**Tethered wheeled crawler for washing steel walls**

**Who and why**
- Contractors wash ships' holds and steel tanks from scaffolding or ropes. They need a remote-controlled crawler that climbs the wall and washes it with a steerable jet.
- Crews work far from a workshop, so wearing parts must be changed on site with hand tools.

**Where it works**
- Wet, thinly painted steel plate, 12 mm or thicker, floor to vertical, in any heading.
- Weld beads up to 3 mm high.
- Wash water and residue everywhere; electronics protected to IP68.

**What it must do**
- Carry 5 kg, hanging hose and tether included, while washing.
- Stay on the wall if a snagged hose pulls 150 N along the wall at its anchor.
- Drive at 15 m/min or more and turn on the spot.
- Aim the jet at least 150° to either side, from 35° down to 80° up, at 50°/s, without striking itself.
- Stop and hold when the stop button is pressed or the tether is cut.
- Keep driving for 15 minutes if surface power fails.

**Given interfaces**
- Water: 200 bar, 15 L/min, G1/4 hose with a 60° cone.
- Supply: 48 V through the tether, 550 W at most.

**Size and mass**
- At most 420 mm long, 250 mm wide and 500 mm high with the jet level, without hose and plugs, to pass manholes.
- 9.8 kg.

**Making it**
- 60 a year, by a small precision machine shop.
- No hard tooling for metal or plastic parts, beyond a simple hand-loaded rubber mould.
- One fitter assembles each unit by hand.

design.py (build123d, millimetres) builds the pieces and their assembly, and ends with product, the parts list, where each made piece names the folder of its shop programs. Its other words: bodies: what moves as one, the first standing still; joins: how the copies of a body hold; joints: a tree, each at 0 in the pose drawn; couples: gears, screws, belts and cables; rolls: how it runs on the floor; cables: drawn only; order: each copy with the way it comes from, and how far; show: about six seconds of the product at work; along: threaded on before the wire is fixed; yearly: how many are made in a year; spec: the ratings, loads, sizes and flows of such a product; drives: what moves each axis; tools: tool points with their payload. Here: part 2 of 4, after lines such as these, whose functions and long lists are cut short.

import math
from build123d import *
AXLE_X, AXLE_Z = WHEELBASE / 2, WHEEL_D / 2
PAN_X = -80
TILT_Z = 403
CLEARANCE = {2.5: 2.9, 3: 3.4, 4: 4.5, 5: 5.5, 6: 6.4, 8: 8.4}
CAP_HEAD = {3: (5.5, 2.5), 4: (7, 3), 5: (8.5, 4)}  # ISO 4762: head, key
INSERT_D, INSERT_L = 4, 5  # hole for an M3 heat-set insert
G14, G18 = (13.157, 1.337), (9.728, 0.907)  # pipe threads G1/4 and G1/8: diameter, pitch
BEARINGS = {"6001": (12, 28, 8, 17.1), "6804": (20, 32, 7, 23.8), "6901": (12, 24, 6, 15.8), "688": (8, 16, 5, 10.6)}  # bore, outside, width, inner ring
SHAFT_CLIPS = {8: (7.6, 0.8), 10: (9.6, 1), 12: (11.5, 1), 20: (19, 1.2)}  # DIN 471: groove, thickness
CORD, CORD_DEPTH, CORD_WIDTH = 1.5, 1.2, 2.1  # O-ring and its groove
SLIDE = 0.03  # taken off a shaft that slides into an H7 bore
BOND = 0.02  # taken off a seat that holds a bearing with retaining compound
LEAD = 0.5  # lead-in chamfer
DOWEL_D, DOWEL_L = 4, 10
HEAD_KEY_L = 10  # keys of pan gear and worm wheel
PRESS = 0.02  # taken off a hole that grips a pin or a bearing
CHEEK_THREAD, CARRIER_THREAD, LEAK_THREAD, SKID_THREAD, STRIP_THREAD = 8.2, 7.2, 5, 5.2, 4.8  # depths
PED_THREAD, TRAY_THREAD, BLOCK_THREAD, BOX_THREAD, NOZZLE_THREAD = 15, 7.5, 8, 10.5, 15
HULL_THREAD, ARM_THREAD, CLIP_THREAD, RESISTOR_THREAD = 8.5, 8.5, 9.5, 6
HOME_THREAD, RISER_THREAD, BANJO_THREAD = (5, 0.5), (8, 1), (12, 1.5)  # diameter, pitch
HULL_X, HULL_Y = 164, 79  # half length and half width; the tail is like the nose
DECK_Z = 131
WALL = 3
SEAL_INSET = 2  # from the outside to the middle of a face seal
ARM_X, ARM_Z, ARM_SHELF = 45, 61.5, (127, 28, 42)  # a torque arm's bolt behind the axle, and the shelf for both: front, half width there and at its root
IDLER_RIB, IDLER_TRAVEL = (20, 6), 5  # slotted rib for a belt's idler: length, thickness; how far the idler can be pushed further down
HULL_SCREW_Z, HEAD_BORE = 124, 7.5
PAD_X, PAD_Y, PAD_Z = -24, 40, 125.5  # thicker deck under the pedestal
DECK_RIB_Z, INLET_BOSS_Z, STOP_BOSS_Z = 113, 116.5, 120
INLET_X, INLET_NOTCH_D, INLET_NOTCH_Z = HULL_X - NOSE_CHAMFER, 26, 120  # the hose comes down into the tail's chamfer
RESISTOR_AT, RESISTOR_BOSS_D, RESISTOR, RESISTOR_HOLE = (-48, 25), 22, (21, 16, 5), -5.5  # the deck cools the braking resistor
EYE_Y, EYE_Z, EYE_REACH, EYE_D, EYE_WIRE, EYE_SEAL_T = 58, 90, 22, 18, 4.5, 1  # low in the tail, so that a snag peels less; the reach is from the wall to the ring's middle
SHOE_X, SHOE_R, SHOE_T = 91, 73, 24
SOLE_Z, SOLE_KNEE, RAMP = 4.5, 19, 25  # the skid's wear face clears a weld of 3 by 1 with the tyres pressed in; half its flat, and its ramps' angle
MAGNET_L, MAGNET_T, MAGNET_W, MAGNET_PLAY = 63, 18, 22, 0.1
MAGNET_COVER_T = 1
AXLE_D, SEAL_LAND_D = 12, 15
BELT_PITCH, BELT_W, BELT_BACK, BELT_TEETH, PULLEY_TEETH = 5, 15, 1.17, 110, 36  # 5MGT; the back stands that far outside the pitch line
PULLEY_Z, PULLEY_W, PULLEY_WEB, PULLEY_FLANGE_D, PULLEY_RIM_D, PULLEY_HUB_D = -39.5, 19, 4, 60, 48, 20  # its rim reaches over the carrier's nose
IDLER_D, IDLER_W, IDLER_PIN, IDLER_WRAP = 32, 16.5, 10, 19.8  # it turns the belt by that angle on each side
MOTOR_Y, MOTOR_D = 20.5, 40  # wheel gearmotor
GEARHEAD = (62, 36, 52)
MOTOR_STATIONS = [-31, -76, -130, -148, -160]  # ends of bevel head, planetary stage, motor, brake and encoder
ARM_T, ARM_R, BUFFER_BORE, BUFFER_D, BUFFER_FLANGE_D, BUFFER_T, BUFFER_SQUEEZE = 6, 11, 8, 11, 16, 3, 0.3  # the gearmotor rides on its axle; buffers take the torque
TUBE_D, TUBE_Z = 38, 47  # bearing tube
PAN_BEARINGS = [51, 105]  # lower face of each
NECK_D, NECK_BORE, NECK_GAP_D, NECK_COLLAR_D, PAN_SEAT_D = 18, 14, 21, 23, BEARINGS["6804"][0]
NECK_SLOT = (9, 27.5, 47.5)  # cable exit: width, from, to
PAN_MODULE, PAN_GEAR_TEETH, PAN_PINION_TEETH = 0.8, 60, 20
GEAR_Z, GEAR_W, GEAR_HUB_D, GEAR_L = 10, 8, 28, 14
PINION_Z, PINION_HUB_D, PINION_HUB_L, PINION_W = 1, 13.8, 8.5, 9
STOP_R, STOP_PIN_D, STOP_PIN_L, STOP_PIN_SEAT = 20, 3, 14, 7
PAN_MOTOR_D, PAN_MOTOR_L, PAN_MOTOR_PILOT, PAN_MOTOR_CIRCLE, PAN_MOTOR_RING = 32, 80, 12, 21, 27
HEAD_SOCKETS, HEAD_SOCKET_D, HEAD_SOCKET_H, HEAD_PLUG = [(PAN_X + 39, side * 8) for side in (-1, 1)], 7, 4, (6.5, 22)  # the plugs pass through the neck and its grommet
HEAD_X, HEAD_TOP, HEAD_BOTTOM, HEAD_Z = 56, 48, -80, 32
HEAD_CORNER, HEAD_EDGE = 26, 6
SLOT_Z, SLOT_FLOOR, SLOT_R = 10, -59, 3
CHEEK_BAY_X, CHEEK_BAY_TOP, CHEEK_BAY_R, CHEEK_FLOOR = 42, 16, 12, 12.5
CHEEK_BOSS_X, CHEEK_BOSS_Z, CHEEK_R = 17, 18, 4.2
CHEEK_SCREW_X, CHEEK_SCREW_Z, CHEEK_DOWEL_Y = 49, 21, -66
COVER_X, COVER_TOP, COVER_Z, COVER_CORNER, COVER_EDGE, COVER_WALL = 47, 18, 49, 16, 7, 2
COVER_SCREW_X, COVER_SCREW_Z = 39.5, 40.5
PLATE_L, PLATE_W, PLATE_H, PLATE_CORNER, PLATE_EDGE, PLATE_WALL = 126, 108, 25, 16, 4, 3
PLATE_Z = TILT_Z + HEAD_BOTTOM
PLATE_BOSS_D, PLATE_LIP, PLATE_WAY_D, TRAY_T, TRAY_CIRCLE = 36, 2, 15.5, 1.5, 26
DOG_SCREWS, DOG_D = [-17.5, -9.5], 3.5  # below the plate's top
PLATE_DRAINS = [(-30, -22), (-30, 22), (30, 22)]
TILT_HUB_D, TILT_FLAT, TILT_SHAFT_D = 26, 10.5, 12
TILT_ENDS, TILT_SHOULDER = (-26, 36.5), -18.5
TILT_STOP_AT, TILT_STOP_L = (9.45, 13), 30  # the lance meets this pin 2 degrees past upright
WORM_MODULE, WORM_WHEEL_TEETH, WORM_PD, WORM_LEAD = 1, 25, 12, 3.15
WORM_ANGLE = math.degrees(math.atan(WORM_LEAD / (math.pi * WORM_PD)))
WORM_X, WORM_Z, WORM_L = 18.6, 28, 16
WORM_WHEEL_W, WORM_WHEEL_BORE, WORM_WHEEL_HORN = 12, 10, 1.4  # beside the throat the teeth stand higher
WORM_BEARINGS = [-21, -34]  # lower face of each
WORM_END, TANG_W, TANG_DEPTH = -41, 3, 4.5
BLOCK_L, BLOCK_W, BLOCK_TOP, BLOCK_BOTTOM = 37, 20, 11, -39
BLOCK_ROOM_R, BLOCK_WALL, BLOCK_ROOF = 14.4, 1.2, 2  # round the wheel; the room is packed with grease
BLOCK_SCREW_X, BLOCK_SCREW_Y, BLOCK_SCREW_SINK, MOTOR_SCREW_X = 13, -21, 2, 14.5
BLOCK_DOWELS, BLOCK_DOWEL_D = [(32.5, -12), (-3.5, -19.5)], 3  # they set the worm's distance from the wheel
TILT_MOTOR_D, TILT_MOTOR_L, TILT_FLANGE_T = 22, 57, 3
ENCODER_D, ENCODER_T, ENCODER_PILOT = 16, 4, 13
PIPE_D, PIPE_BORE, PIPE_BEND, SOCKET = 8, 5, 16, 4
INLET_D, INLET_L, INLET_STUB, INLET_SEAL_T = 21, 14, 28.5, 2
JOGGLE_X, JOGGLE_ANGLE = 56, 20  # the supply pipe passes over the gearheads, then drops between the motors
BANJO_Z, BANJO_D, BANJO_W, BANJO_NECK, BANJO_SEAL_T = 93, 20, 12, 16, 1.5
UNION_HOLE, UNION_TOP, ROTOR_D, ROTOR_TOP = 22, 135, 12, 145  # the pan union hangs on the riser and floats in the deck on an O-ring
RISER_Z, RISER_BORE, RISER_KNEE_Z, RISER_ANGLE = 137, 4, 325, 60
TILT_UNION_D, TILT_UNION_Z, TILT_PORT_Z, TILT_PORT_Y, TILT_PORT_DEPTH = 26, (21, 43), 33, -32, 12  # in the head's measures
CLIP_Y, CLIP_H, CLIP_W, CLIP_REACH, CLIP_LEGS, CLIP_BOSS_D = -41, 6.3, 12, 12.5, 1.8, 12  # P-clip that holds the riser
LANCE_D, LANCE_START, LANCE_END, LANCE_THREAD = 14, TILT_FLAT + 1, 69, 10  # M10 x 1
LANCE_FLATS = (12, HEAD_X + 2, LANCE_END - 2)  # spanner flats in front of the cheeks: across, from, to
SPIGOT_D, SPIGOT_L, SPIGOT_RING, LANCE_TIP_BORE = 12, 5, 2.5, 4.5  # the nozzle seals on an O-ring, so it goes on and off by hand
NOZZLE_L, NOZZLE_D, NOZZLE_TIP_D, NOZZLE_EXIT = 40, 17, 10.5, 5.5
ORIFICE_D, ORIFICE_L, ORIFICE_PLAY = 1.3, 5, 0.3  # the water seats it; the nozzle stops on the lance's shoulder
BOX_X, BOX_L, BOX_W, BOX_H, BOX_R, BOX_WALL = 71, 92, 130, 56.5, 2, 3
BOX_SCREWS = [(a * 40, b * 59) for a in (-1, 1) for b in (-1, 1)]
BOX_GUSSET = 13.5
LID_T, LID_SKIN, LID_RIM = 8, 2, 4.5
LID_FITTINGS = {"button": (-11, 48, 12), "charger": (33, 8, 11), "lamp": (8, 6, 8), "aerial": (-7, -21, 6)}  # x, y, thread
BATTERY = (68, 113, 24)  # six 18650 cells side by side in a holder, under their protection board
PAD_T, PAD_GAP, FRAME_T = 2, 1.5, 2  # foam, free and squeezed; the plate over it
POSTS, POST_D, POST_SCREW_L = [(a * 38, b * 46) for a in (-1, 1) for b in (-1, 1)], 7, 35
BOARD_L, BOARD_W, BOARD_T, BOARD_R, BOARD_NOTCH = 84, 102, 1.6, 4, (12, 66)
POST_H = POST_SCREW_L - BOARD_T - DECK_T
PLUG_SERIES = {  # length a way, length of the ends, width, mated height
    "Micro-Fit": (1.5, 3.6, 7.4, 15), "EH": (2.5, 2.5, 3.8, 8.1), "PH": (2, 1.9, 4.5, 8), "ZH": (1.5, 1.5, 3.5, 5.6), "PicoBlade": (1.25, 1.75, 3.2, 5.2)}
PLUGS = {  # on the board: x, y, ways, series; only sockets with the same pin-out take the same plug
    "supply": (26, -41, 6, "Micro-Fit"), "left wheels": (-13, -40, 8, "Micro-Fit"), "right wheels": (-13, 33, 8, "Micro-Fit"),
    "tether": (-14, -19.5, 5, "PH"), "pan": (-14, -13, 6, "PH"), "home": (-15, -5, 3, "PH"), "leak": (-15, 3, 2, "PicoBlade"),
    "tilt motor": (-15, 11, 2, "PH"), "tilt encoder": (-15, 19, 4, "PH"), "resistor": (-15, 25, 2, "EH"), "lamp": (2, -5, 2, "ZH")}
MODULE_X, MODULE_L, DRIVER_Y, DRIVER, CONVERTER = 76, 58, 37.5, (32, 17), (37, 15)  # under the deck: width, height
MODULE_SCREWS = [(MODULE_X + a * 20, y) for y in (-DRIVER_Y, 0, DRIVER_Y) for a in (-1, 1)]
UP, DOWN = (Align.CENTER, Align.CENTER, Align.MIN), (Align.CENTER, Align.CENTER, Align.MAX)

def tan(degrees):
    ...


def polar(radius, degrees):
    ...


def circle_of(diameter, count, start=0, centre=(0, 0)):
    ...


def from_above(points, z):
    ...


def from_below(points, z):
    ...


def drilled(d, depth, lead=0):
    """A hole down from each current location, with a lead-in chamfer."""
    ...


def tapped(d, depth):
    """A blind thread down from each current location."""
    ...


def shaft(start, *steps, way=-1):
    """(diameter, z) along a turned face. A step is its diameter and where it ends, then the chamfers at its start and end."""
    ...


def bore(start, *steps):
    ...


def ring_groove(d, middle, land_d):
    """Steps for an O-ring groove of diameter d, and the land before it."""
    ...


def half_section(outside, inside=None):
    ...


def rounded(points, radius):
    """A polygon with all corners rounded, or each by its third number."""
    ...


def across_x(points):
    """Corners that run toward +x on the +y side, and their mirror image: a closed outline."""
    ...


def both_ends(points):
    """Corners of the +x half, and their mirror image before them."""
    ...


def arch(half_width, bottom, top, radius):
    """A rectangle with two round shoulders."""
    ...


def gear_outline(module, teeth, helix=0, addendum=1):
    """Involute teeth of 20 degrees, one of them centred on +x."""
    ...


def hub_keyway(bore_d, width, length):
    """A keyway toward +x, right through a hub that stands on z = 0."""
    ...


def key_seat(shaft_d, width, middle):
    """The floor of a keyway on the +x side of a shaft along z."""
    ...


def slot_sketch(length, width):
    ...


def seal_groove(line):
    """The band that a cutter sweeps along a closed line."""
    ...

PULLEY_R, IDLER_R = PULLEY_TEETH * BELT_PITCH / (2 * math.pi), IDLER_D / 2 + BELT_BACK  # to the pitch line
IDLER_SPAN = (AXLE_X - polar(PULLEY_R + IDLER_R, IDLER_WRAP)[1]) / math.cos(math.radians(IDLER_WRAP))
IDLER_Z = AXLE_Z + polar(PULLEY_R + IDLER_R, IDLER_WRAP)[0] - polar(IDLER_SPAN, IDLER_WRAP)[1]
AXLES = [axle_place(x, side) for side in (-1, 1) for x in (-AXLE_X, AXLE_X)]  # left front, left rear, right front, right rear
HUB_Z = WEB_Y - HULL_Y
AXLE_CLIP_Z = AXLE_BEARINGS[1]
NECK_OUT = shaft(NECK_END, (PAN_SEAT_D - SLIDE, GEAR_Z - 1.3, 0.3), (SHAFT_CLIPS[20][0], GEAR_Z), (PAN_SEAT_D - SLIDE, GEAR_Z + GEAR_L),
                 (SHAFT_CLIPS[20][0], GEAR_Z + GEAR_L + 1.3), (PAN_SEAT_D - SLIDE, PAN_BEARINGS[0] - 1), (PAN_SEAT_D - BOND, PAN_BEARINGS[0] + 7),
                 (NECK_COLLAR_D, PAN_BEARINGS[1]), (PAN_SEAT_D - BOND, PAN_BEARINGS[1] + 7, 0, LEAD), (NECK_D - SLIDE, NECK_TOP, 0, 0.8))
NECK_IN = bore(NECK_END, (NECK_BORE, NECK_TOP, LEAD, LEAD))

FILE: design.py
NECK_KEY_SEAT = key_seat(PAN_SEAT_D, 3, GEAR_Z + GEAR_L / 2)
NECK_DOG_Z = [PLATE_Z - DECK_Z + z for z in DOG_SCREWS]


def neck_slot(grow=0):
    """The cable exit, on the left side."""
    width, low, high = NECK_SLOT
    return Plane((0, 0, (low + high) / 2), x_dir=(0, 0, 1), z_dir=(0, -1, 0)) * slot_sketch(high - low + 2 * grow, width + 2 * grow)


def make_neck():
    with BuildPart() as neck:
        revolve(half_section(NECK_OUT, NECK_IN), Axis.Z)
        extrude(NECK_KEY_SEAT * slot_sketch(HEAD_KEY_L, 3), 3, mode=Mode.SUBTRACT)
        extrude(neck_slot(), NECK_D, mode=Mode.SUBTRACT)
        with Locations(*[Location((NECK_D / 2, 0, z), (0, 90, 0)) for z in NECK_DOG_Z]):
            drilled(DOG_D + 0.1, NECK_D / 2)
    return neck.part


PAN_SPACER_L = PAN_BEARINGS[1] - PAN_BEARINGS[0] - 7
PAN_SPACER_OUT, PAN_SPACER_IN = shaft(0, (31.9, PAN_SPACER_L, 0.3, 0.3)), bore(0, (29, PAN_SPACER_L))


def make_pan_spacer():
    with BuildPart() as spacer:
        revolve(half_section(PAN_SPACER_OUT, PAN_SPACER_IN), Axis.Z)
    return spacer.part


GEAR_OUT = shaft(0, (PAN_MODULE * (PAN_GEAR_TEETH + 2), GEAR_W), (GEAR_HUB_D, GEAR_L, 0, LEAD))
GEAR_IN = bore(0, (PAN_SEAT_D, GEAR_L, LEAD, LEAD))


def make_pan_gear():
    with BuildPart() as gear:
        extrude(gear_outline(PAN_MODULE, PAN_GEAR_TEETH), GEAR_W)
        revolve(half_section(shaft(0, (GEAR_HUB_D, GEAR_L, 0, LEAD))), Axis.Z)
        revolve(half_section(GEAR_IN), Axis.Z, mode=Mode.SUBTRACT)
        hub_keyway(PAN_SEAT_D, 3, GEAR_L)
        with from_below([(0, -STOP_R)], 0):
            drilled(STOP_PIN_D - PRESS, GEAR_W)
    return gear.part


PINION_OUT = shaft(0, (PINION_HUB_D, PINION_HUB_L, LEAD), (PAN_MODULE * (PAN_PINION_TEETH + 2), PINION_HUB_L + PINION_W))
PINION_IN = bore(0, (6, PINION_HUB_L + PINION_W, LEAD))


def make_pan_pinion():
    with BuildPart() as pinion:
        extrude(Plane.XY.offset(PINION_HUB_L) * gear_outline(PAN_MODULE, PAN_PINION_TEETH), PINION_W)
        revolve(half_section(PINION_OUT[:3]), Axis.Z)
        revolve(half_section(PINION_IN), Axis.Z, mode=Mode.SUBTRACT)
        with Locations(Location((-PINION_HUB_D / 2, 0, PINION_HUB_L / 2), (0, -90, 0))):
            drilled(4, PINION_HUB_D / 2)
    return pinion.part


# ================================================================ Head
PLATE_CHEEK_SCREWS = [(a * CHEEK_SCREW_X, b * CHEEK_SCREW_Z) for b in (-1, 1) for a in (-1, 1)]
PLATE_COVER_SCREWS = [(a * COVER_SCREW_X, b * COVER_SCREW_Z) for b in (-1, 1) for a in (-1, 1)]
TRAY_SCREWS = circle_of(TRAY_CIRCLE, 3, 60)
PLATE_MOTOR_HOLE = ((WORM_X, -WORM_Z), TILT_MOTOR_D + 2)


def plate_outline(inset=0):
    with BuildSketch() as outline:
        RectangleRounded(PLATE_L - 2 * inset, PLATE_W - 2 * inset, PLATE_CORNER - inset)
    return outline.sketch


def plate_hollow():
    return plate_outline(PLATE_WALL + 0.5)


def make_head_plate():
    """Hollow from below; its top lies on z = 0."""
    with BuildPart() as plate:
        extrude(plate_outline(), -PLATE_H)
        fillet(plate.edges().filter_by(Plane.XY), PLATE_EDGE)
        extrude(Plane.XY.offset(-PLATE_WALL) * plate_hollow(), -PLATE_H, mode=Mode.SUBTRACT)
        Cylinder(PLATE_BOSS_D / 2, PLATE_H - TRAY_T, align=DOWN)
        drilled(PLATE_WAY_D, PLATE_LIP, lead=LEAD)
        with from_below([(0, 0)], TRAY_T - PLATE_H):
            drilled(NECK_D, PLATE_H - TRAY_T - PLATE_LIP, lead=0.8)
        with from_below(TRAY_SCREWS, TRAY_T - PLATE_H):
            tapped(3, TRAY_THREAD)
        for d, points in ((CLEARANCE[4], PLATE_CHEEK_SCREWS + PLATE_DRAINS), (CLEARANCE[3], PLATE_COVER_SCREWS), (PLATE_MOTOR_HOLE[1], PLATE_MOTOR_HOLE[:1])):
            with from_above(points, 0):
                drilled(d, PLATE_WALL)
        with Locations(*[Location((PLATE_L / 2, 0, z), (0, 90, 0)) for z in DOG_SCREWS]):  # dog screws and the key's way to them
            drilled(CLEARANCE[5], 2 * PLATE_WALL)
            drilled(5, PLATE_L / 2)
    return plate.part


def tray_outline():
    with BuildSketch() as tray:
        add(plate_outline(PLATE_WALL + 1))  # the gap round it drains the head
        Circle(NECK_D / 2 + 0.5, mode=Mode.SUBTRACT)
        with Locations(*TRAY_SCREWS):
            Circle(CLEARANCE[3] / 2, mode=Mode.SUBTRACT)
        with Locations(*PLATE_COVER_SCREWS):  # so that a cover comes off with the head in place
            Circle(CAP_HEAD[3][0] / 2 + 0.5, mode=Mode.SUBTRACT)
    return tray.sketch


def make_head_tray():
    with BuildPart() as tray:
        extrude(tray_outline(), TRAY_T)
    return tray.part


OPEN_BOTTOM = HEAD_BOTTOM - 12  # pockets that are open toward the plate run out this far


def cheek_outline(inset=0):
    return arch(HEAD_X - inset, HEAD_BOTTOM, HEAD_TOP - inset, HEAD_CORNER - inset)


def cheek_bay():
    return arch(CHEEK_BAY_X, OPEN_BOTTOM, CHEEK_BAY_TOP, CHEEK_BAY_R)


def cheek_well(drive):
    """The bay beside the bearing boss; in the drive cheek the boss runs on as a pad for the worm block."""
    x, top, boss = CHEEK_BAY_X, CHEEK_BAY_TOP, CHEEK_BOSS_X
    front = [(-boss, top), (-x, top, CHEEK_BAY_R), (-x, OPEN_BOTTOM, 0), (x, OPEN_BOTTOM, 0)]
    if drive:
        return rounded(front + [(x, BLOCK_SCREW_Y - 6), (-boss, BLOCK_SCREW_Y - 6, boss)], CHEEK_R)
    return rounded(front + [(x, top, CHEEK_BAY_R), (boss, top), (boss, -boss, boss - 1), (-boss, -boss, boss - 1)], CHEEK_R)


def cheek_hollow():
    """The horseshoe that lightens a cheek from the slot's side."""
    x, inner, low = HEAD_X - WALL, CHEEK_BAY_X + 2, SLOT_FLOOR + SLOT_R + 1
    half = [(inner, CHEEK_BAY_TOP + 2, CHEEK_BAY_R + 2), (inner, low), (x, low), (x, HEAD_TOP - WALL, HEAD_CORNER - WALL)]
    return rounded(both_ends(half), CHEEK_R)


def cheek_tunnel():
    """The way for riser and cables under the slot's floor."""
    return arch(CHEEK_BAY_X, OPEN_BOTTOM, SLOT_FLOOR - WALL, CHEEK_R)


CLIP_AT, CLIP_Z = (CLIP_REACH, CLIP_Y), TILT_PORT_Z - CLIP_H
CHEEK_DOWELS = [(side * CHEEK_SCREW_X, CHEEK_DOWEL_Y) for side in (-1, 1)]
BLOCK_SCREWS = [(WORM_X + side * BLOCK_SCREW_X, BLOCK_SCREW_Y) for side in (-1, 1)]
TILT_SEAT = (24 - PRESS, 6, 20.5)  # bearing seat: diameter, depth, hole behind it


def cheek_dowel_hole(drive):
    return (DOWEL_D - PRESS, DOWEL_L / 2) if drive else (DOWEL_D + 0.05, DOWEL_L / 2 + 1)


def tilt_stop_at(drive):
    return TILT_STOP_AT[0] * (1 if drive else -1), TILT_STOP_AT[1]


def make_cheek(drive):
    with BuildPart() as cheek:
        extrude(Plane.XY.offset(SLOT_Z) * cheek_outline(), HEAD_Z - SLOT_Z)
        fillet(cheek.faces().sort_by(Axis.Z)[-1].edges().sort_by(Axis.Y)[1:], HEAD_EDGE)
        with Locations((0, HEAD_BOTTOM)):  # half of the slot's floor
            Box(2 * HEAD_X, SLOT_FLOOR - HEAD_BOTTOM, SLOT_Z, align=(Align.CENTER, Align.MIN, Align.MIN))
        fillet(cheek.edges().filter_by(Axis.X).sort_by_distance((0, SLOT_FLOOR, SLOT_Z))[0], SLOT_R)
        extrude(Plane.XY.offset(CHEEK_BOSS_Z) * cheek_bay(), HEAD_Z, mode=Mode.SUBTRACT)
        extrude(Plane.XY.offset(CHEEK_FLOOR) * cheek_well(drive), HEAD_Z, mode=Mode.SUBTRACT)
        extrude(Plane.XY.offset(SLOT_Z) * cheek_hollow(), HEAD_Z - WALL - SLOT_Z, mode=Mode.SUBTRACT)
        extrude(cheek_tunnel(), CHEEK_FLOOR, mode=Mode.SUBTRACT)
        with from_below([(0, 0)], SLOT_Z):
            drilled(*TILT_SEAT[:2], lead=0.3)
            drilled(TILT_SEAT[2], HEAD_Z)
        for points, z in ((CHEEK_DOWELS, 0), ([tilt_stop_at(drive)], SLOT_Z)):
            with from_below(points, z):
                drilled(*cheek_dowel_hole(drive), lead=0.3)
        with Locations(*[Location((side * CHEEK_SCREW_X, HEAD_BOTTOM, CHEEK_SCREW_Z), (90, 0, 0)) for side in (-1, 1)]):
            tapped(4, CHEEK_THREAD)
        if drive:
            with from_above(BLOCK_SCREWS, CHEEK_BOSS_Z):
                drilled(4, CHEEK_BOSS_Z - SLOT_Z)
            with from_above(BLOCK_DOWELS, CHEEK_BOSS_Z):
                drilled(BLOCK_DOWEL_D - PRESS, DOWEL_L / 2, lead=0.3)
        else:
            with from_above([CLIP_AT], CLIP_Z):
                Cylinder(CLIP_BOSS_D / 2, CLIP_Z - CHEEK_FLOOR, align=DOWN)
                tapped(5, CLIP_THREAD)
    return cheek.part


def make_drive_cheek():
    return make_cheek(drive=True)


def make_swivel_cheek():
    return make_cheek(drive=False)


def cover_body(inset):
    with BuildPart() as body:
        extrude(Plane.XY.offset(HEAD_Z) * arch(COVER_X - inset, HEAD_BOTTOM, COVER_TOP - inset, COVER_CORNER - inset), COVER_Z - inset - HEAD_Z)
        fillet(body.faces().sort_by(Axis.Z)[-1].edges().sort_by(Axis.Y)[1:], COVER_EDGE - inset)
    return body.part


def make_cheek_cover():
    with BuildPart() as cover:
        add(cover_body(0))
        add(cover_body(COVER_WALL), mode=Mode.SUBTRACT)
        for side in (-1, 1):
            with BuildSketch(Plane.XZ.offset(-HEAD_BOTTOM)):  # lip that centres the cover in the bay
                lip, wall = CHEEK_BAY_X - 0.3, COVER_X - 1
                Polygon(*[(side * x, HEAD_Z + z) for x, z in ((lip - 1.6, -3), (lip - 0.6, -3), (lip, -2), (lip, 0), (wall, 0), (wall, 2), (lip - 1.6, 2))], align=None)
            extrude(amount=-HEAD_BOTTOM, dir=(0, 1, 0))
            with Locations((side * (COVER_SCREW_X + 0.5), HEAD_BOTTOM, COVER_SCREW_Z + 1.5)):
                Box(10, 9, 10.5, align=(Align.CENTER, Align.MIN, Align.CENTER))
        add(cover_body(0) + Box(2 * CHEEK_BAY_X, -2 * HEAD_BOTTOM, 2 * HEAD_Z, mode=Mode.PRIVATE), mode=Mode.INTERSECT)
        with Locations(*[Location((side * COVER_SCREW_X, HEAD_BOTTOM, COVER_SCREW_Z), (90, 0, 0)) for side in (-1, 1)]):
            drilled(INSERT_D, INSERT_L + 1)
    return cover.part


WHEEL_SEAT_Z = WORM_Z - WORM_WHEEL_W / 2
TILT_CLIP_Z = WHEEL_SEAT_Z + WORM_WHEEL_W
TILT_OUT = shaft(TILT_ENDS[0], (G18[0], TILT_SHOULDER - 1.5, 0.7), (G18[0] - 1.3, TILT_SHOULDER),  # G1/8 for the union's rotor
                 (TILT_SHAFT_D - SLIDE, -SLOT_Z - 7, 0.3), (TILT_SHAFT_D, -SLOT_Z), (15, 1 - SLOT_Z),
                 (TILT_HUB_D, SLOT_Z - 1, LEAD, LEAD), (15, SLOT_Z), (TILT_SHAFT_D, WHEEL_SEAT_Z, 0, 0.3),
                 (WORM_WHEEL_BORE - SLIDE, TILT_CLIP_Z), (SHAFT_CLIPS[10][0], TILT_CLIP_Z + 1.1), (WORM_WHEEL_BORE - SLIDE, TILT_ENDS[1], 0, LEAD))
TILT_KEY_SEAT = key_seat(WORM_WHEEL_BORE, 3, WORM_Z)
LANCE_PORT = 9  # depth of its thread
TILT_BORE_DEPTH, ENCODER_MAGNET = 2 - TILT_ENDS[0], (6, 2.5)


def make_tilt_shaft():
    with BuildPart() as tilt:
        revolve(half_section(TILT_OUT), Axis.Z)
        with from_below([(0, 0)], TILT_ENDS[0]):
            drilled(PIPE_BORE, TILT_BORE_DEPTH)
        with from_above([(0, 0)], TILT_ENDS[1]):
            drilled(ENCODER_MAGNET[0] + 0.05, ENCODER_MAGNET[1])
        with Locations(Location((-TILT_FLAT, 0, 0), (0, -90, 0))):  # seat and port for the lance
            Box(TILT_HUB_D, TILT_HUB_D, TILT_HUB_D, align=UP, mode=Mode.SUBTRACT)
            drilled(LANCE_THREAD, LANCE_PORT)
            drilled(LANCE_THREAD - 1, LANCE_PORT + 2)
        extrude(TILT_KEY_SEAT * slot_sketch(HEAD_KEY_L, 3), 3, mode=Mode.SUBTRACT)
    return tilt.part


WORM_WHEEL_PD = WORM_MODULE * WORM_WHEEL_TEETH / math.cos(math.radians(WORM_ANGLE))
WORM_WHEEL_IN = bore(0, (WORM_WHEEL_BORE, WORM_WHEEL_W, 0.3, 0.3))


def make_worm_wheel():
    """Bought throated, so that its teeth wrap the worm; their hollow flanks are drawn as a helical gear's."""
    twist = math.degrees(WORM_WHEEL_W * tan(WORM_ANGLE) / (WORM_WHEEL_PD / 2))
    teeth = Rotation(0, 0, -twist / 2) * gear_outline(WORM_MODULE, WORM_WHEEL_TEETH, WORM_ANGLE, WORM_WHEEL_HORN).face()
    with BuildPart() as wheel:
        add(Solid.extrude_linear_with_rotation(teeth, (0, 0, 0), (0, 0, WORM_WHEEL_W), twist))
        with Locations((0, 0, WORM_WHEEL_W / 2)):
            Torus(WORM_X, WORM_X - WORM_WHEEL_PD / 2 - WORM_MODULE, mode=Mode.SUBTRACT)
        revolve(half_section(WORM_WHEEL_IN), Axis.Z, mode=Mode.SUBTRACT)
        hub_keyway(WORM_WHEEL_BORE, 3, WORM_WHEEL_W)
    return wheel.part


WORM_OD, WORM_ROOT = WORM_PD + 2 * WORM_MODULE, WORM_PD - 2.5 * WORM_MODULE
WORM_GAP = WORM_LEAD / 2 - 2.5 * WORM_MODULE * tan(20)  # width of the groove's floor; the backlash comes off the wheel
WORM_OUT = shaft(WORM_END, (8 - SLIDE, WORM_BEARINGS[1] - 0.9, 0.3), (SHAFT_CLIPS[8][0], WORM_BEARINGS[1]), (8 - BOND, WORM_BEARINGS[0] + 5),
                 (WORM_ROOT - 0.3, -WORM_L / 2), (WORM_OD, WORM_L / 2))


def make_worm():
    """Single start, right-handed; at z = 0 its groove faces -x."""
    start, depth = -3.5 * WORM_LEAD, (WORM_OD - WORM_ROOT) / 2 + 0.3
    with BuildLine() as turn:
        Helix(WORM_LEAD, WORM_LEAD, WORM_PD / 2, center=(0, 0, start))
    with BuildSketch(Plane.XZ) as groove:
        Polygon(*[(WORM_ROOT / 2 + out, start + side * (WORM_GAP / 2 + out * tan(20))) for out, side in ((0, -1), (depth, -1), (depth, 1), (0, 1))], align=None)
    one_turn = sweep(groove.sketch, turn.line, is_frenet=True)
    with BuildPart() as worm:
        revolve(Rotation(0, 0, 90) * half_section(WORM_OUT), Axis.Z)
        for k in range(7):
            add(Location((0, 0, k * WORM_LEAD)) * one_turn, mode=Mode.SUBTRACT)
        with Locations((0, 0, WORM_END)):  # slot for the motor's tang
            Box(WORM_OD, TANG_W, TANG_DEPTH, align=UP, mode=Mode.SUBTRACT)
    return worm.part


SPACER_L = WORM_BEARINGS[0] - WORM_BEARINGS[1] - 5
SPACER_OUT, SPACER_IN = shaft(0, (15.9, SPACER_L, 0.3, 0.3)), bore(0, (13, SPACER_L))


def make_worm_spacer():
    with BuildPart() as spacer:
        revolve(half_section(SPACER_OUT, SPACER_IN), Axis.Z)
    return spacer.part


WORM_WAY_D, WORM_WAY_TOP = WORM_OD + 0.4, WORM_L / 2 + 1
BLOCK_MOTOR_SCREWS = [(side * MOTOR_SCREW_X, 0) for side in (-1, 1)]
BLOCK_Z = CHEEK_BOSS_Z + BLOCK_W  # its outer face


def block_outline():
    front, rear, (x, y) = WORM_X - BLOCK_L / 2, WORM_X + BLOCK_L / 2, BLOCK_DOWELS[1]
    ear = [(front, y - 4, 0), (x - 4, y - 4), (x - 4, 0, 0)]
    with BuildSketch() as outline:
        add(rounded([(front, BLOCK_BOTTOM, 0), (rear, BLOCK_BOTTOM, 0), (rear, BLOCK_TOP), (front, BLOCK_TOP, 0)] + ear[::-1], 3))
        Circle(BLOCK_ROOM_R + BLOCK_WALL)
        fillet([v for v in outline.vertices() if BLOCK_BOTTOM < v.Y and v.X < WORM_X and (v.X > front - 0.1 or abs(Vector(v).length - BLOCK_ROOM_R - BLOCK_WALL) < 0.01 and v.Y < 0)], 3.2)
    return outline.sketch


def make_worm_block():
    """In the head's measures: a cap that closes the worm and its wheel against the drive cheek."""
    with BuildPart() as block:
        extrude(Plane.XY.offset(CHEEK_BOSS_Z) * block_outline(), BLOCK_W, dir=(0, 0, 1))
        with from_below([(0, 0)], CHEEK_BOSS_Z):
            drilled(2 * BLOCK_ROOM_R, BLOCK_W - BLOCK_ROOF)
            drilled(ENCODER_PILOT, BLOCK_W)
        with from_below(BLOCK_DOWELS, CHEEK_BOSS_Z):
            drilled(BLOCK_DOWEL_D + 0.02, DOWEL_L / 2 + 1, lead=0.3)
        with from_above(BLOCK_SCREWS, BLOCK_Z):
            drilled(HEAD_BORE, BLOCK_SCREW_SINK)
            drilled(CLEARANCE[4], BLOCK_W)
        with Locations(Location((WORM_X, BLOCK_BOTTOM, WORM_Z), (90, 0, 0))):
            drilled(BEARINGS["688"][1], WORM_BEARINGS[0] + 5 - BLOCK_BOTTOM, lead=0.4)
            drilled(WORM_WAY_D, WORM_WAY_TOP - BLOCK_BOTTOM)
            with Locations(*BLOCK_MOTOR_SCREWS):
                tapped(3, BLOCK_THREAD)
    return block.part


# ================================================================ Water path
INLET_Z = INLET_BOSS_Z - INLET_SEAL_T
INLET_OUT = shaft(-INLET_L, (INLET_D, 0, LEAD), (G14[0], INLET_STUB, 0, 0.8))
INLET_IN = [(0, 3.1 - INLET_L), (PIPE_BORE, 4 - INLET_L), (PIPE_BORE, INLET_STUB - 4), (PIPE_BORE + 8 * tan(30), INLET_STUB)]  # 60 degree seat for the hose's cone, BS 5200


def make_inlet_block():
    """One piece through the deck, so that no joint under pressure lies behind its seal."""
    with BuildPart() as block:
        revolve(half_section(INLET_OUT), Axis.Z)
        revolve(half_section(INLET_IN), Axis.Z, mode=Mode.SUBTRACT)
        with Locations(Location((-INLET_D / 2, 0, -INLET_L / 2), (0, -90, 0))):
            drilled(PIPE_D + 0.1, SOCKET)
            drilled(PIPE_BORE, INLET_D / 2)
    return block.part


def joggle(first, aside, angle, length):
    """Corners of a pipe that runs along x, steps aside between two equal bends, and runs on."""
    return [(0, 0), (first, 0), (first + aside / tan(angle), aside), (length, aside)]


def bent_pipe(corners, bore_d):
    with BuildPart() as pipe:
        with BuildLine():
            FilletPolyline(*corners, radius=PIPE_BEND)
        with BuildSketch(Plane.YZ):
            Circle(PIPE_D / 2)
            Circle(bore_d / 2, mode=Mode.SUBTRACT)
        sweep()
    return pipe.part


SUPPLY_START, SUPPLY_Z = INLET_X - INLET_D / 2 + SOCKET, INLET_Z - INLET_L / 2
SUPPLY_PATH = joggle(SUPPLY_START - JOGGLE_X, SUPPLY_Z - BANJO_Z, JOGGLE_ANGLE, SUPPLY_START - PAN_X - BANJO_NECK + SOCKET)
RISER_PATH = joggle(RISER_KNEE_Z - RISER_Z, TILT_PORT_Z, RISER_ANGLE, TILT_Z + TILT_PORT_Y + TILT_PORT_DEPTH - RISER_Z)


def make_supply_pipe():
    return bent_pipe(SUPPLY_PATH, PIPE_BORE)


def make_riser():
    return bent_pipe(RISER_PATH, RISER_BORE)


LANCE_RELIEF = LANCE_END + SPIGOT_L + 1.8
LANCE_TIP = LANCE_END + NOZZLE_THREAD - 1
LANCE_OUT = shaft(LANCE_START - 8, (LANCE_THREAD, LANCE_START - 1.8, 0.7), (LANCE_THREAD - 1.5, LANCE_START), (LANCE_D, LANCE_END),
                  *ring_groove(SPIGOT_D - 2 * CORD_DEPTH, LANCE_END + SPIGOT_RING, SPIGOT_D - 0.05), (SPIGOT_D - 0.05, LANCE_END + SPIGOT_L, 0, 0.3),
                  (LANCE_THREAD - 1.5, LANCE_RELIEF), (LANCE_THREAD, LANCE_TIP, 0, 0.7))
LANCE_MIDDLE = (LANCE_START - 8 + LANCE_TIP) / 2
LANCE_IN = bore(LANCE_START - 8, (PIPE_BORE, LANCE_MIDDLE), (LANCE_TIP_BORE, LANCE_TIP))


def make_lance():
    across, start, end = LANCE_FLATS
    with BuildPart() as lance:
        revolve(half_section(LANCE_OUT, LANCE_IN), Axis.Z)
        with Locations(*[(side * (across + 2) / 2, 0, start) for side in (-1, 1)]):
            Box(2, LANCE_D, end - start, align=UP, mode=Mode.SUBTRACT)
    return lance.part


NOZZLE_SEAT = LANCE_TIP + ORIFICE_PLAY + ORIFICE_L - LANCE_END
NOZZLE_OUT = [(NOZZLE_D - 2.4, 0), (NOZZLE_D, 1.2), (NOZZLE_D, 3), (NOZZLE_TIP_D, NOZZLE_L - 0.8), (NOZZLE_TIP_D - 1.6, NOZZLE_L)]
NOZZLE_IN = bore(0, (SPIGOT_D, SPIGOT_L + LEAD, LEAD), (LANCE_THREAD, NOZZLE_THREAD), (LANCE_THREAD - 1, NOZZLE_SEAT), (NOZZLE_EXIT, NOZZLE_L))


def make_nozzle():
    with BuildPart() as nozzle:
        revolve(half_section(NOZZLE_OUT, NOZZLE_IN), Axis.Z)
    return nozzle.part


# ================================================================ Rear box
def box_outline():
    with BuildSketch() as outline:
        RectangleRounded(BOX_L, BOX_W, BOX_R)
    return outline.sketch


def box_opening(wall=BOX_WALL):
    """Inside a wall of that thickness and the gussets for the screws."""
    x, y, gusset = BOX_L / 2 - wall, BOX_W / 2 - wall, BOX_GUSSET + (BOX_WALL - wall) * (1 - tan(22.5))
    return rounded(across_x(both_ends([(x - gusset, y), (x, y - gusset)])), 6.5)


def make_rear_box():
    with BuildPart() as box:
        extrude(box_outline(), BOX_H)
        extrude(box_opening(), BOX_H, mode=Mode.SUBTRACT)
        for end in (from_above(BOX_SCREWS, BOX_H), from_below(BOX_SCREWS, 0)):
            with end:
                tapped(4, BOX_THREAD)
    return box.part


def lid_seal_line():
    """Inboard of the lid's screws, whose heads are in the wet."""
    return box_opening(SEAL_INSET)


LID_SCREW_SEAT, LID_CHAMFER = LID_T - 4, 0.8


def make_lid():
    with BuildPart() as lid:
        extrude(box_outline(), LID_T)
        chamfer(lid.faces().sort_by(Axis.Z)[-1].edges(), LID_CHAMFER)
        extrude(box_opening(LID_RIM), LID_T - LID_SKIN, mode=Mode.SUBTRACT)
        extrude(seal_groove(lid_seal_line()), CORD_DEPTH, both=True, mode=Mode.SUBTRACT)
        with from_above(BOX_SCREWS, LID_T):
            drilled(HEAD_BORE, LID_T - LID_SCREW_SEAT)
            drilled(CLEARANCE[4], LID_T)
        for x, y, thread in LID_FITTINGS.values():
            with Locations((x, y, LID_T)):
                drilled(thread + 0.3, LID_T)
    return lid.part


FRAME_Z = BATTERY[2] + 2 * PAD_GAP


def make_battery_frame():
    """Holds the battery down and carries the board."""
    with BuildPart() as frame:
        with BuildSketch(Plane.XY.offset(FRAME_Z)):
            RectangleRounded(BATTERY[0] - 6, BATTERY[1] + 6, 3)
            with Locations(*[(0, y) for y in {y for x, y in POSTS}]):
                Rectangle(2 * POSTS[-1][0], POST_D)
            with GridLocations(26, 34, 2, 3):
                RectangleRounded(18, 20, 4, mode=Mode.SUBTRACT)
        extrude(amount=FRAME_T)
        with from_above([(0, side * (BATTERY[1] / 2 + 1.7)) for side in (-1, 1)], FRAME_Z):  # end stops
            Box(30, 2.6, 12, align=DOWN)
        with Locations(*[(math.copysign(BATTERY[0] / 2 + 1.3, x), y) for x, y in POSTS]):  # side stops
            Box(2, 5, FRAME_Z, align=UP)
        with Locations(*POSTS):
            Cylinder(POST_D / 2, POST_H, align=UP)
        with from_above(POSTS, POST_H):
            drilled(CLEARANCE[3] + 0.2, POST_H)
    return frame.part


def pad_outline():
    with BuildSketch() as pad:
        RectangleRounded(BATTERY[0] - 8, BATTERY[1] - 6, 3)
    return pad.sketch


def make_battery_pad():
    with BuildPart() as pad:
        extrude(pad_outline(), PAD_T)
    return pad.part


def board_corners():
    x, y, depth, half = BOARD_L / 2, BOARD_W / 2, BOARD_NOTCH[0], BOARD_NOTCH[1] / 2
    return across_x([(depth - x, half), (-x, half), (-x, y), (x, y)])


def make_controller_board():
    with BuildPart() as board:
        extrude(rounded(board_corners(), BOARD_R), BOARD_T)
        with from_above(POSTS, BOARD_T):
            drilled(3.2, BOARD_T)
    return board.part

# ================================================================ Standard parts
def hexagon_sketch(across, z):
    with BuildSketch(Plane.XY.offset(z)) as outline:
        RegularPolygon(across / 2, 6, major_radius=False)
    return outline.sketch


def make_turned(outside, inside=None):
    with BuildPart() as part:
        revolve(half_section(outside, inside), Axis.Z)
    return part.part


def make_washer(inside, outside, thickness):
    return make_turned(shaft(0, (outside, thickness)), bore(0, (inside, thickness)))


def make_socket_screw(outside, key, depth):
    with BuildPart() as screw:
        revolve(half_section(outside), Axis.Z)
        extrude(hexagon_sketch(key, outside[-1][1]), -depth, mode=Mode.SUBTRACT)
    return screw.part


def make_cap_screw(d, length):
    head, key = CAP_HEAD[d]
    return make_socket_screw(shaft(-length, (d, 0, 0.12 * d), (head, d, 0, 0.1 * d)), key, 0.55 * d)


def make_button_screw(d, length):
    return make_socket_screw(shaft(-length, (d, 0, 0.12 * d), (1.9 * d, 0.1 * d)) + [(1.5 * d, 0.38 * d), (0.9 * d, 0.55 * d)], 0.6 * d, 0.35 * d)


def make_sunk_screw(length):
    return make_socket_screw(shaft(-length, (3, -1.86, 0.3)) + [(6.72, 0)], 2, 1.3)


def make_set_screw(d, length):
    return make_socket_screw(shaft(-length, (d, 0, 0.12 * d)), d / 2, 0.4 * length)


def make_dog_screw():
    return make_socket_screw(shaft(-10, (DOG_D, -8.2), (5, 0)), 2.5, 3)


def make_dowel(d, length):
    return make_turned(shaft(0, (d, length, 0.1 * d, 0.1 * d)))


def make_insert():
    return make_turned(shaft(-4, (INSERT_D, 0)), bore(-4, (3, 0)))


def make_nut(d, across, height):
    with BuildPart() as nut:
        extrude(hexagon_sketch(across, 0), height)
        Cylinder(d / 2, height, align=UP, mode=Mode.SUBTRACT)
    return nut.part


def make_inner_ring(size):
    d, outside, width, ring = BEARINGS[size]
    return make_washer(d, ring, width)


def make_outer_ring(size):
    """With its balls and seals, which stand back from the faces."""
    d, outside, width, ring = BEARINGS[size]
    seal = outside - 0.25 * (outside - d)
    return make_turned(shaft(0, (outside, width)), bore(0, (seal, 0.3), (ring + 0.2, width - 0.3), (seal, width)))


def make_circlip(groove, thickness, way):
    """Sprung into its groove: way is 1 on a shaft and -1 in a bore."""
    r, band = groove / 2, 1 + groove / 15
    with BuildPart() as clip:
        with BuildSketch():
            Circle(max(r, r + way * band))
            Circle(min(r, r + way * band), mode=Mode.SUBTRACT)
            lugs = [polar(r + way * 1.55, -90 + side * 170 / r) for side in (-1, 1)]
            with Locations(*lugs):
                Circle(1.45)
                Circle(0.65, mode=Mode.SUBTRACT)
            Rectangle(2.4, 2 * r, align=(Align.CENTER, Align.MAX), mode=Mode.SUBTRACT)
        extrude(amount=thickness)
    return clip.part


def make_key(width, length):
    with BuildPart() as key:
        extrude(slot_sketch(length, width), width)
    return key.part


def make_o_ring(d):
    with BuildPart() as ring:
        Torus((d + CORD) / 2, CORD / 2)
    return ring.part


def make_cord_ring(line):
    """O-ring cord, spliced, as it lies in its groove."""
    path = line.face().outer_wire()
    with BuildPart() as ring:
        with BuildSketch(Plane(path @ 0, z_dir=path % 0)):
            Circle(CORD / 2)
        sweep(path=path)
    return ring.part


def make_lip_seal(d, outside, width):
    """The open side with the spring faces +z."""
    return make_turned([(outside - 0.8, 0), (outside, 0.7), (outside, width), (outside - 2.6, width), (outside - 2.6, 2), (d + 4, 2), (d + 4.6, width - 0.4)],
                       [(d + 3, 0), (d, 0.5), (d + 2.6, 2), (d, 0.72 * width), (d + 3, width - 0.4)])


def make_twin_lip_seal(d, outside, width):
    """Two sprung lips back to back, with grease between them: one keeps water out, the other holds the leak test's air."""
    middle = width / 2
    half = [(outside - 2.6, middle), (outside - 2.6, 0.6), (d + 4, 0.6), (d + 4.6, middle - 0.4), (d + 3, middle - 0.4), (d, 0.6 * middle)]
    upper, lower = ([(across, middle + way * z) for across, z in half] for way in (1, -1))
    return make_turned([(outside - 0.8, 0), (outside, 0.7), (outside, width), *upper, (d + 2.6, middle)], lower)


# ================================================================ Bought units
BELT_TOOTH = [(0.58, 2.5), (1.07, 2.2), (1.44, 1.55), (1.8, 0.57)]  # half a tooth: along the belt, depth under the pitch line
BELT_LEAVES = AXLE_X + PULLEY_R * math.radians(180 + IDLER_WRAP)  # where it leaves a pulley and meets the idler, from the middle of its lower run
BELT_MEETS = BELT_LEAVES + IDLER_SPAN
BELT_HALF = BELT_MEETS + IDLER_R * math.radians(IDLER_WRAP)


def belt_point(along, depth):
    """On the loop, counted either way from the middle of its lower run."""
    s = abs(along)
    if s < BELT_MEETS:
        turn = math.degrees((min(max(s, AXLE_X), BELT_LEAVES) - AXLE_X) / PULLEY_R)
        straight = min(s - AXLE_X, 0) + max(s - BELT_LEAVES, 0)
        point = Vector(AXLE_X, 0) + Vector(polar(PULLEY_R - depth, turn - 90)) + Vector(polar(straight, turn))
    else:
        point = Vector(0, IDLER_Z - AXLE_Z) + Vector(polar(IDLER_R + depth, math.degrees((BELT_HALF - s) / IDLER_R) - 90))
    return math.copysign(point.X, along), point.Y


def make_belt():
    tooth, pitch = [(-u, depth) for u, depth in BELT_TOOTH[::-1]] + BELT_TOOTH, 2 * BELT_HALF / BELT_TEETH
    back = lambda *stations: [belt_point(along, -BELT_BACK) for along in stations]
    with BuildPart() as belt:
        with BuildSketch():
            with BuildLine():
                Line(*back(-AXLE_X, AXLE_X))
                for way in (1, -1):
                    ThreePointArc(*back(way * AXLE_X, way * (AXLE_X + BELT_LEAVES) / 2, way * BELT_LEAVES))
                    Line(*back(way * BELT_LEAVES, way * BELT_MEETS))
                ThreePointArc(*back(BELT_MEETS, BELT_HALF, -BELT_MEETS))
            make_face()
            Polygon(*[belt_point((k + 0.5) * pitch - BELT_HALF + u, depth) for k in range(BELT_TEETH) for u, depth in tooth], align=None, mode=Mode.SUBTRACT)
        extrude(amount=BELT_W / 2, both=True)
    return belt.part


def make_pulley():
    tip, flange, hub = PULLEY_R - 0.57, 1.2, AXLE_CLIP_Z - 1.1 - PULLEY_Z
    with BuildPart() as pulley:
        with BuildSketch():
            Circle(tip)
            with PolarLocations(tip, PULLEY_TEETH, 180 / PULLEY_TEETH):
                SlotOverall(4.4, 3.3, mode=Mode.SUBTRACT)
        extrude(amount=PULLEY_W)
        with Locations((0, 0, 0), (0, 0, PULLEY_W - flange)):
            Cylinder(PULLEY_FLANGE_D / 2, flange, align=UP)
        with Locations((0, 0, PULLEY_W)):
            drilled(PULLEY_RIM_D, PULLEY_W - PULLEY_WEB)
        Cylinder(PULLEY_HUB_D / 2, hub, align=UP)
        Cylinder(AXLE_D / 2, hub, align=UP, mode=Mode.SUBTRACT)
        hub_keyway(AXLE_D, 4, hub)
    return pulley.part


IDLER_STUD = IDLER_RIB[1] + 8.5


def make_idler_stud():
    """Its shoulder bears on z = 0; a key holds it while the nut is tightened."""
    return make_socket_screw(shaft(-IDLER_STUD, (6, 0, 0.7), (14, LEAD), (IDLER_PIN, IDLER_W + LEAD)), 5, 4)


def make_idler_roller():
    return make_turned(shaft(0, (IDLER_D, IDLER_W, 0.3, 0.3)), bore(0, (16, 1), (IDLER_PIN + 0.1, IDLER_W)))


def along_motor(d, station):
    """A round body between two stations of the wheel gearmotor."""
    start, end = MOTOR_STATIONS[station], MOTOR_STATIONS[station - 1]
    return Rotation(0, 90, 0) * half_section(shaft(start, (d, end, LEAD, LEAD)))


def make_wheel_gearhead():
    with BuildPart() as head:
        Box(*GEARHEAD)
        fillet(head.edges().filter_by(Axis.Z), 3)
        revolve(along_motor(MOTOR_D, 1), Axis.X)
        Cylinder(10.1, GEARHEAD[1], rotation=(90, 0, 0), mode=Mode.SUBTRACT)
        with BuildSketch(Plane.XY.offset(ARM_Z + BUFFER_T - AXLE_Z)):  # torque arm
            SlotCenterPoint((ARM_X - ARM_R, 0), (ARM_X, 0), 2 * ARM_R)
            with Locations((ARM_X, 0)):
                Circle(BUFFER_D / 2, mode=Mode.SUBTRACT)
        extrude(amount=ARM_T)
    return head.part


def make_buffer():
    """A top hat whose flange bears on z = 0, drawn at its free sizes."""
    return make_turned(shaft(0.1 - ARM_T / 2, (BUFFER_D, 0), (BUFFER_FLANGE_D, BUFFER_T + BUFFER_SQUEEZE)), bore(0.1 - ARM_T / 2, (BUFFER_BORE - BUFFER_SQUEEZE, BUFFER_T + BUFFER_SQUEEZE)))


def make_wheel_output():
    length = 2 * (HULL_Y + PULLEY_Z - MOTOR_Y)
    with BuildPart() as output:
        revolve(half_section(shaft(0, (20, length)), bore(0, (AXLE_D, length, LEAD, LEAD))), Axis.Z)
        hub_keyway(AXLE_D, 4, length)
    return output.part


OUTLET_Z = MOTOR_D / 2 + 1  # top of the sockets on the wheel gearmotor


def make_motor_section(d, station):
    """Motor, brake or encoder, with its socket on top."""
    with BuildPart() as body:
        revolve(along_motor(d, station), Axis.X)
        with Locations((MOTOR_STATIONS[station] + 6, 0, 0)):
            Box(8, 10, OUTLET_Z, align=UP)
    return body.part


def make_pan_motor():
    with BuildPart() as motor:
        revolve(half_section(shaft(-PAN_MOTOR_L, (22, -46, 1), (26, -4), (PAN_MOTOR_D, 0, LEAD), (PAN_MOTOR_PILOT - SLIDE, 3, 0, 0.3))), Axis.Z)  # motor with encoder, gearbox, flange
        with Locations((0, 0, 3)):
            drilled(6.1, 13)
        with Locations(*circle_of(PAN_MOTOR_CIRCLE, 4, 45)):
            drilled(3, 6)
        with Locations((0, -11, 16 - PAN_MOTOR_L)):
            Box(12, 6, 8)
    return motor.part


def make_pan_motor_shaft():
    top = DECK_Z + PINION_Z + PINION_HUB_L + PINION_W - PAD_Z
    with BuildPart() as output:
        revolve(half_section(shaft(-9.9, (6 - SLIDE, top, 0, 0.4))), Axis.Z)
        with Locations((-3, 0, 5)):
            Box(1, 6, top, align=UP, mode=Mode.SUBTRACT)
    return output.part


def make_tilt_motor():
    """Its flange's face lies on z = 0; its spigot holds the worm's bearings in."""
    spigot = WORM_BEARINGS[1] - BLOCK_BOTTOM
    with BuildPart() as motor:
        extrude(slot_sketch(BLOCK_L, BLOCK_W), -TILT_FLANGE_T)
        revolve(half_section(shaft(-TILT_FLANGE_T - TILT_MOTOR_L, (TILT_MOTOR_D - 0.4, -26, 1), (TILT_MOTOR_D, -TILT_FLANGE_T), (16 - SLIDE, spigot, 0, 0.2))), Axis.Z)
        with Locations((0, 0, spigot)):
            drilled(14.4, spigot + 2.5)
            drilled(6.1, spigot + 9)
        with Locations(*BLOCK_MOTOR_SCREWS):
            drilled(CLEARANCE[3], TILT_FLANGE_T)
        with Locations(Location((*polar(TILT_MOTOR_D / 2, 145), -22), (0, 0, 145))):  # socket
            Box(4, 6, 7)
    return motor.part


def make_tilt_motor_shaft():
    low, top = WORM_END - BLOCK_BOTTOM - 0.2, WORM_END + TANG_DEPTH - BLOCK_BOTTOM - 0.5
    with BuildPart() as output:
        revolve(half_section(shaft(-8.9, (6, top, 0, 0.3))), Axis.Z)
        with Locations(*[(0, side * (TANG_W / 2 + 0.98), low) for side in (-1, 1)]):
            Box(6, 2, TANG_DEPTH, align=UP, mode=Mode.SUBTRACT)
    return output.part


def make_module(width, height):
    """A potted module that hangs from its base plate."""
    with BuildPart() as module:
        Box(MODULE_L, width, height, align=DOWN)
        fillet(module.edges().filter_by(Axis.Z), 2)
        with Locations(*[(x - MODULE_X, 0) for x, y in MODULE_SCREWS[:2]]):
            drilled(3, 6.5)
    return module.part


def make_battery():
    with BuildPart() as battery:
        Box(*BATTERY, align=UP)
        fillet(battery.edges().filter_by(Axis.X), 8)
    return battery.part


def plug_size(name):
    """Molex Micro-Fit 3.0 and PicoBlade; JST EH, PH and ZH."""
    x, y, ways, series = PLUGS[name]
    way, ends, width, height = PLUG_SERIES[series]
    return way * ways + ends, width, height


def make_plug(name):
    """A keyed socket with its plug in it."""
    length, width, height = plug_size(name)
    with BuildPart() as plug:
        Box(length, width, 0.7 * height, align=UP)
        Box(length - 1, width - 1, height, align=UP)
        with Locations((0, width / 2, height / 2)):  # key and latch
            Box(2.5, 1.2, 0.4 * height, align=UP)
    return plug.part


def make_fitting(thread, length, head, height, inside=None):
    """A round head on z = 0 with its threaded barrel below."""
    return make_turned(shaft(-length, (thread, 0, 0.4), (head, height, 0, min(0.8, height / 2))), inside)


def make_hex_fitting(outside, inside, across, low, high):
    with BuildPart() as fitting:
        revolve(half_section(outside), Axis.Z)
        extrude(hexagon_sketch(across, low), high - low)
        revolve(half_section(inside), Axis.Z, mode=Mode.SUBTRACT)
    return fitting.part


UNION_Z = BANJO_Z + BANJO_W / 2 + BANJO_SEAL_T  # the pan union's lower face
UNION_RING_Z, BANJO_BOLT_L = (PAD_Z + DECK_Z + 1) / 2, 24


def make_banjo_eye():
    with BuildPart() as eye:
        Cylinder(BANJO_D / 2, BANJO_W)
        Cylinder(5.5, BANJO_NECK, rotation=(0, 90, 0), align=UP)
        revolve(half_section(bore(-BANJO_W / 2, (BANJO_THREAD[0] + 0.1, -3), (16, 3), (BANJO_THREAD[0] + 0.1, BANJO_W / 2))), Axis.Z, mode=Mode.SUBTRACT)
        with Locations(Location((BANJO_NECK, 0, 0), (0, 90, 0))):
            drilled(PIPE_D + 0.1, SOCKET)
            drilled(PIPE_BORE, BANJO_NECK)
    return eye.part


def make_banjo_bolt():
    """Its head bears on z = 0."""
    with BuildPart() as bolt:
        add(make_hex_fitting(shaft(0, (BANJO_THREAD[0], BANJO_BOLT_L, 0, 0.8)), bore(3, (6, BANJO_BOLT_L)), 17, -6, 0))
        with Locations((0, 0, BANJO_SEAL_T + BANJO_W / 2)):
            Cylinder(2.25, 2 * BANJO_THREAD[0], rotation=(0, 90, 0), mode=Mode.SUBTRACT)
    return bolt.part


UNION_PORT = UNION_Z + 10.5  # end of the port's thread


def make_pan_union():
    """The housing, at its true height; its bearing takes the water's thrust, and its weep hole opens above the deck."""
    d = UNION_HOLE - 0.2
    outside = shaft(UNION_Z, *ring_groove(UNION_HOLE - 2 * CORD_DEPTH, UNION_RING_Z, d), (d, UNION_TOP, 0, 0.8))
    with BuildPart() as housing:
        revolve(half_section(outside, bore(UNION_Z, (BANJO_THREAD[0], UNION_PORT), (PIPE_BORE + 1, UNION_PORT + 1), (ROTOR_D + 0.1, UNION_TOP))), Axis.Z)
        with Locations(*[(0, side * 10.5, UNION_Z) for side in (-1, 1)]):  # spanner flats
            Box(d, 2, 9, align=UP, mode=Mode.SUBTRACT)
        with Locations(Location((d / 2, 0, DECK_Z + 2), (0, 90, 0))):
            drilled(1.5, 3)
    return housing.part


def make_pan_rotor():
    """A key through the housing's port screws it onto the riser."""
    low = UNION_PORT + 1.1
    with BuildPart() as rotor:
        revolve(half_section(shaft(low, (ROTOR_D, ROTOR_TOP, 0, 0.8)), bore(low, (RISER_BORE, RISER_Z - 1), (RISER_THREAD[0], ROTOR_TOP))), Axis.Z)
        extrude(hexagon_sketch(5, low), 6, mode=Mode.SUBTRACT)
    return rotor.part


TILT_ROTOR_D = 14


def make_tilt_union():
    """The housing, in the swivel cheek's measures, with the nut of its cutting-ring port."""
    start, end = TILT_UNION_Z
    with BuildPart() as housing:
        revolve(half_section(shaft(start, (TILT_UNION_D, end, LEAD, LEAD))), Axis.Z)
        add(Location((0, TILT_PORT_Y, TILT_PORT_Z), (-90, 0, 0)) * make_hex_fitting(shaft(0, (14, -TILT_PORT_Y)), bore(0, (PIPE_D, TILT_PORT_DEPTH)), 17, 0, 14))
        with Locations(Location((0, TILT_PORT_Y, TILT_PORT_Z), (90, 0, 0))):
            drilled(PIPE_BORE, -TILT_PORT_Y)
        revolve(half_section(bore(start, (TILT_ROTOR_D + 0.1, TILT_PORT_Z - 3), (TILT_ROTOR_D + 4, TILT_PORT_Z + 3), (TILT_ROTOR_D + 0.1, end))), Axis.Z, mode=Mode.SUBTRACT)
    return housing.part


def make_tilt_rotor():
    """Water enters between two seals, so that it puts no thrust on the cheeks."""
    start, end = -TILT_SHOULDER, TILT_UNION_Z[1]
    with BuildPart() as rotor:
        add(make_socket_screw(shaft(start, (TILT_ROTOR_D, end, 0.3, 0.3)), 6, 5))
        with from_below([(0, 0)], start):
            drilled(G18[0], 1.5 - TILT_ENDS[0] - start)
            drilled(PIPE_BORE, TILT_PORT_Z + 2.5 - start)
        with Locations((0, 0, TILT_PORT_Z)):
            Cylinder(2, TILT_ROTOR_D, rotation=(90, 0, 0), mode=Mode.SUBTRACT)
    return rotor.part


def make_pipe_clip():
    """Band and rubber lining are drawn as one."""
    with BuildPart() as clip:
        with BuildSketch(Plane.XZ):
            Rectangle(CLIP_REACH + CLIP_W / 2, CLIP_LEGS, align=Align.MIN)
            with Locations((0, CLIP_H)):
                Circle(CLIP_H)
                Circle(PIPE_D / 2, mode=Mode.SUBTRACT)
        extrude(amount=CLIP_W / 2, both=True)
        with Locations((CLIP_REACH, 0, CLIP_LEGS)):
            drilled(5.3, CLIP_LEGS)
    return clip.part


def make_tether_socket():
    return make_hex_fitting(shaft(-18, (12, -12), (16, 0, 0.6), (18, 14, 0, 0.6)), bore(5, (14, 14)), 20, 0, 3)


def make_test_valve():
    return make_hex_fitting(shaft(-9, (8, 0, 0.5), (9, 14, 0, 1.5)), bore(-9, (3, 0)), 12, 0, 3)


def make_head_socket():
    """Fitted from below; the deck's top is at z = 0."""
    under = PAD_Z - DECK_Z
    return make_turned(shaft(under - 8, (8, under - 2), (11, under), (HEAD_SOCKET_D, HEAD_SOCKET_H, 0, 0.4)), [(0, under - 8), (0, -1), (5, -1), (5, HEAD_SOCKET_H)])


def make_head_plug():
    d, length = HEAD_PLUG
    return make_turned(shaft(-3.5, (5, 0, 0.3), (d, length - 6), (d - 2, length, 0, LEAD)))


def make_resistor():
    with BuildPart() as resistor:
        Box(*RESISTOR, align=DOWN)
        with Locations((RESISTOR_HOLE, 0, 0)):
            drilled(CLEARANCE[3], RESISTOR[2])
    return resistor.part


def make_home_sensor():
    return make_turned(shaft(-26, (5, 0, 0.4, 0.3)))


def make_slot_grommet():
    with BuildPart() as grommet:
        for grow, inside, outside in ((0, NECK_BORE, 21), (1, 20, 21.6)):
            add(extrude(neck_slot(grow), NECK_D, mode=Mode.PRIVATE) & revolve(half_section(shaft(0, (outside, TUBE_Z + 3)), bore(0, (inside, TUBE_Z + 3))), Axis.Z, mode=Mode.PRIVATE))
        extrude(neck_slot(-0.8), NECK_D, mode=Mode.SUBTRACT)
    return grommet.part


def make_leak_sensor():
    with BuildPart() as sensor:
        with Locations((8, 0, 0)):
            Box(26, 10, 2.5, align=UP)
        with Locations((16, 0, 0)):  # electrodes, just above the floor
            Box(10, 10, 5, align=DOWN)
        with Locations((0, 0, 2.5)):
            drilled(CLEARANCE[3], 2.5)
    return sensor.part


def make_eye():
    height = EYE_REACH - EYE_SEAL_T
    with BuildPart() as eye:
        revolve(half_section(shaft(-10, (8, 0, 0.7), (14, 3, 0, 1), (8, height - EYE_D / 2 + 1.5))), Axis.Z)
        with Locations(Location((0, 0, height), (90, 0, 0))):
            Torus((EYE_D - EYE_WIRE) / 2, EYE_WIRE / 2)
    return eye.part


# ================================================================ Where things stand
def at(x, y, z, turn=(0, 0, 0)):
    return Location((x, y, z), turn)


def up(z, turn=(0, 0, 0)):
    return Location((0, 0, z), turn)


FRONT_AXLES, REAR_AXLES = AXLES[::2], AXLES[1::2]
WHEELS = [axle * up(HUB_Z) for axle in AXLES]
SHOES = [at(0, side * HULL_Y, 0, (0, 0, 90 + 90 * side)) * Rotation(90, 0, 0) for side in (-1, 1)]  # left, right
MAGNETS = [shoe * at(a * b * SHOE_X, AXLE_Z, -MAGNET_W - MAGNET_COVER_T) for shoe, b in zip(SHOES, (1, -1)) for a in (-1, 1)]
SKIDS = [at(a * SHOE_X, side * (HULL_Y - SHOE_T / 2), SOLE_Z) for side in (-1, 1) for a in (-1, 1)]
GEARMOTORS = [at(AXLE_X, side * MOTOR_Y, AXLE_Z) for side in (-1, 1)]
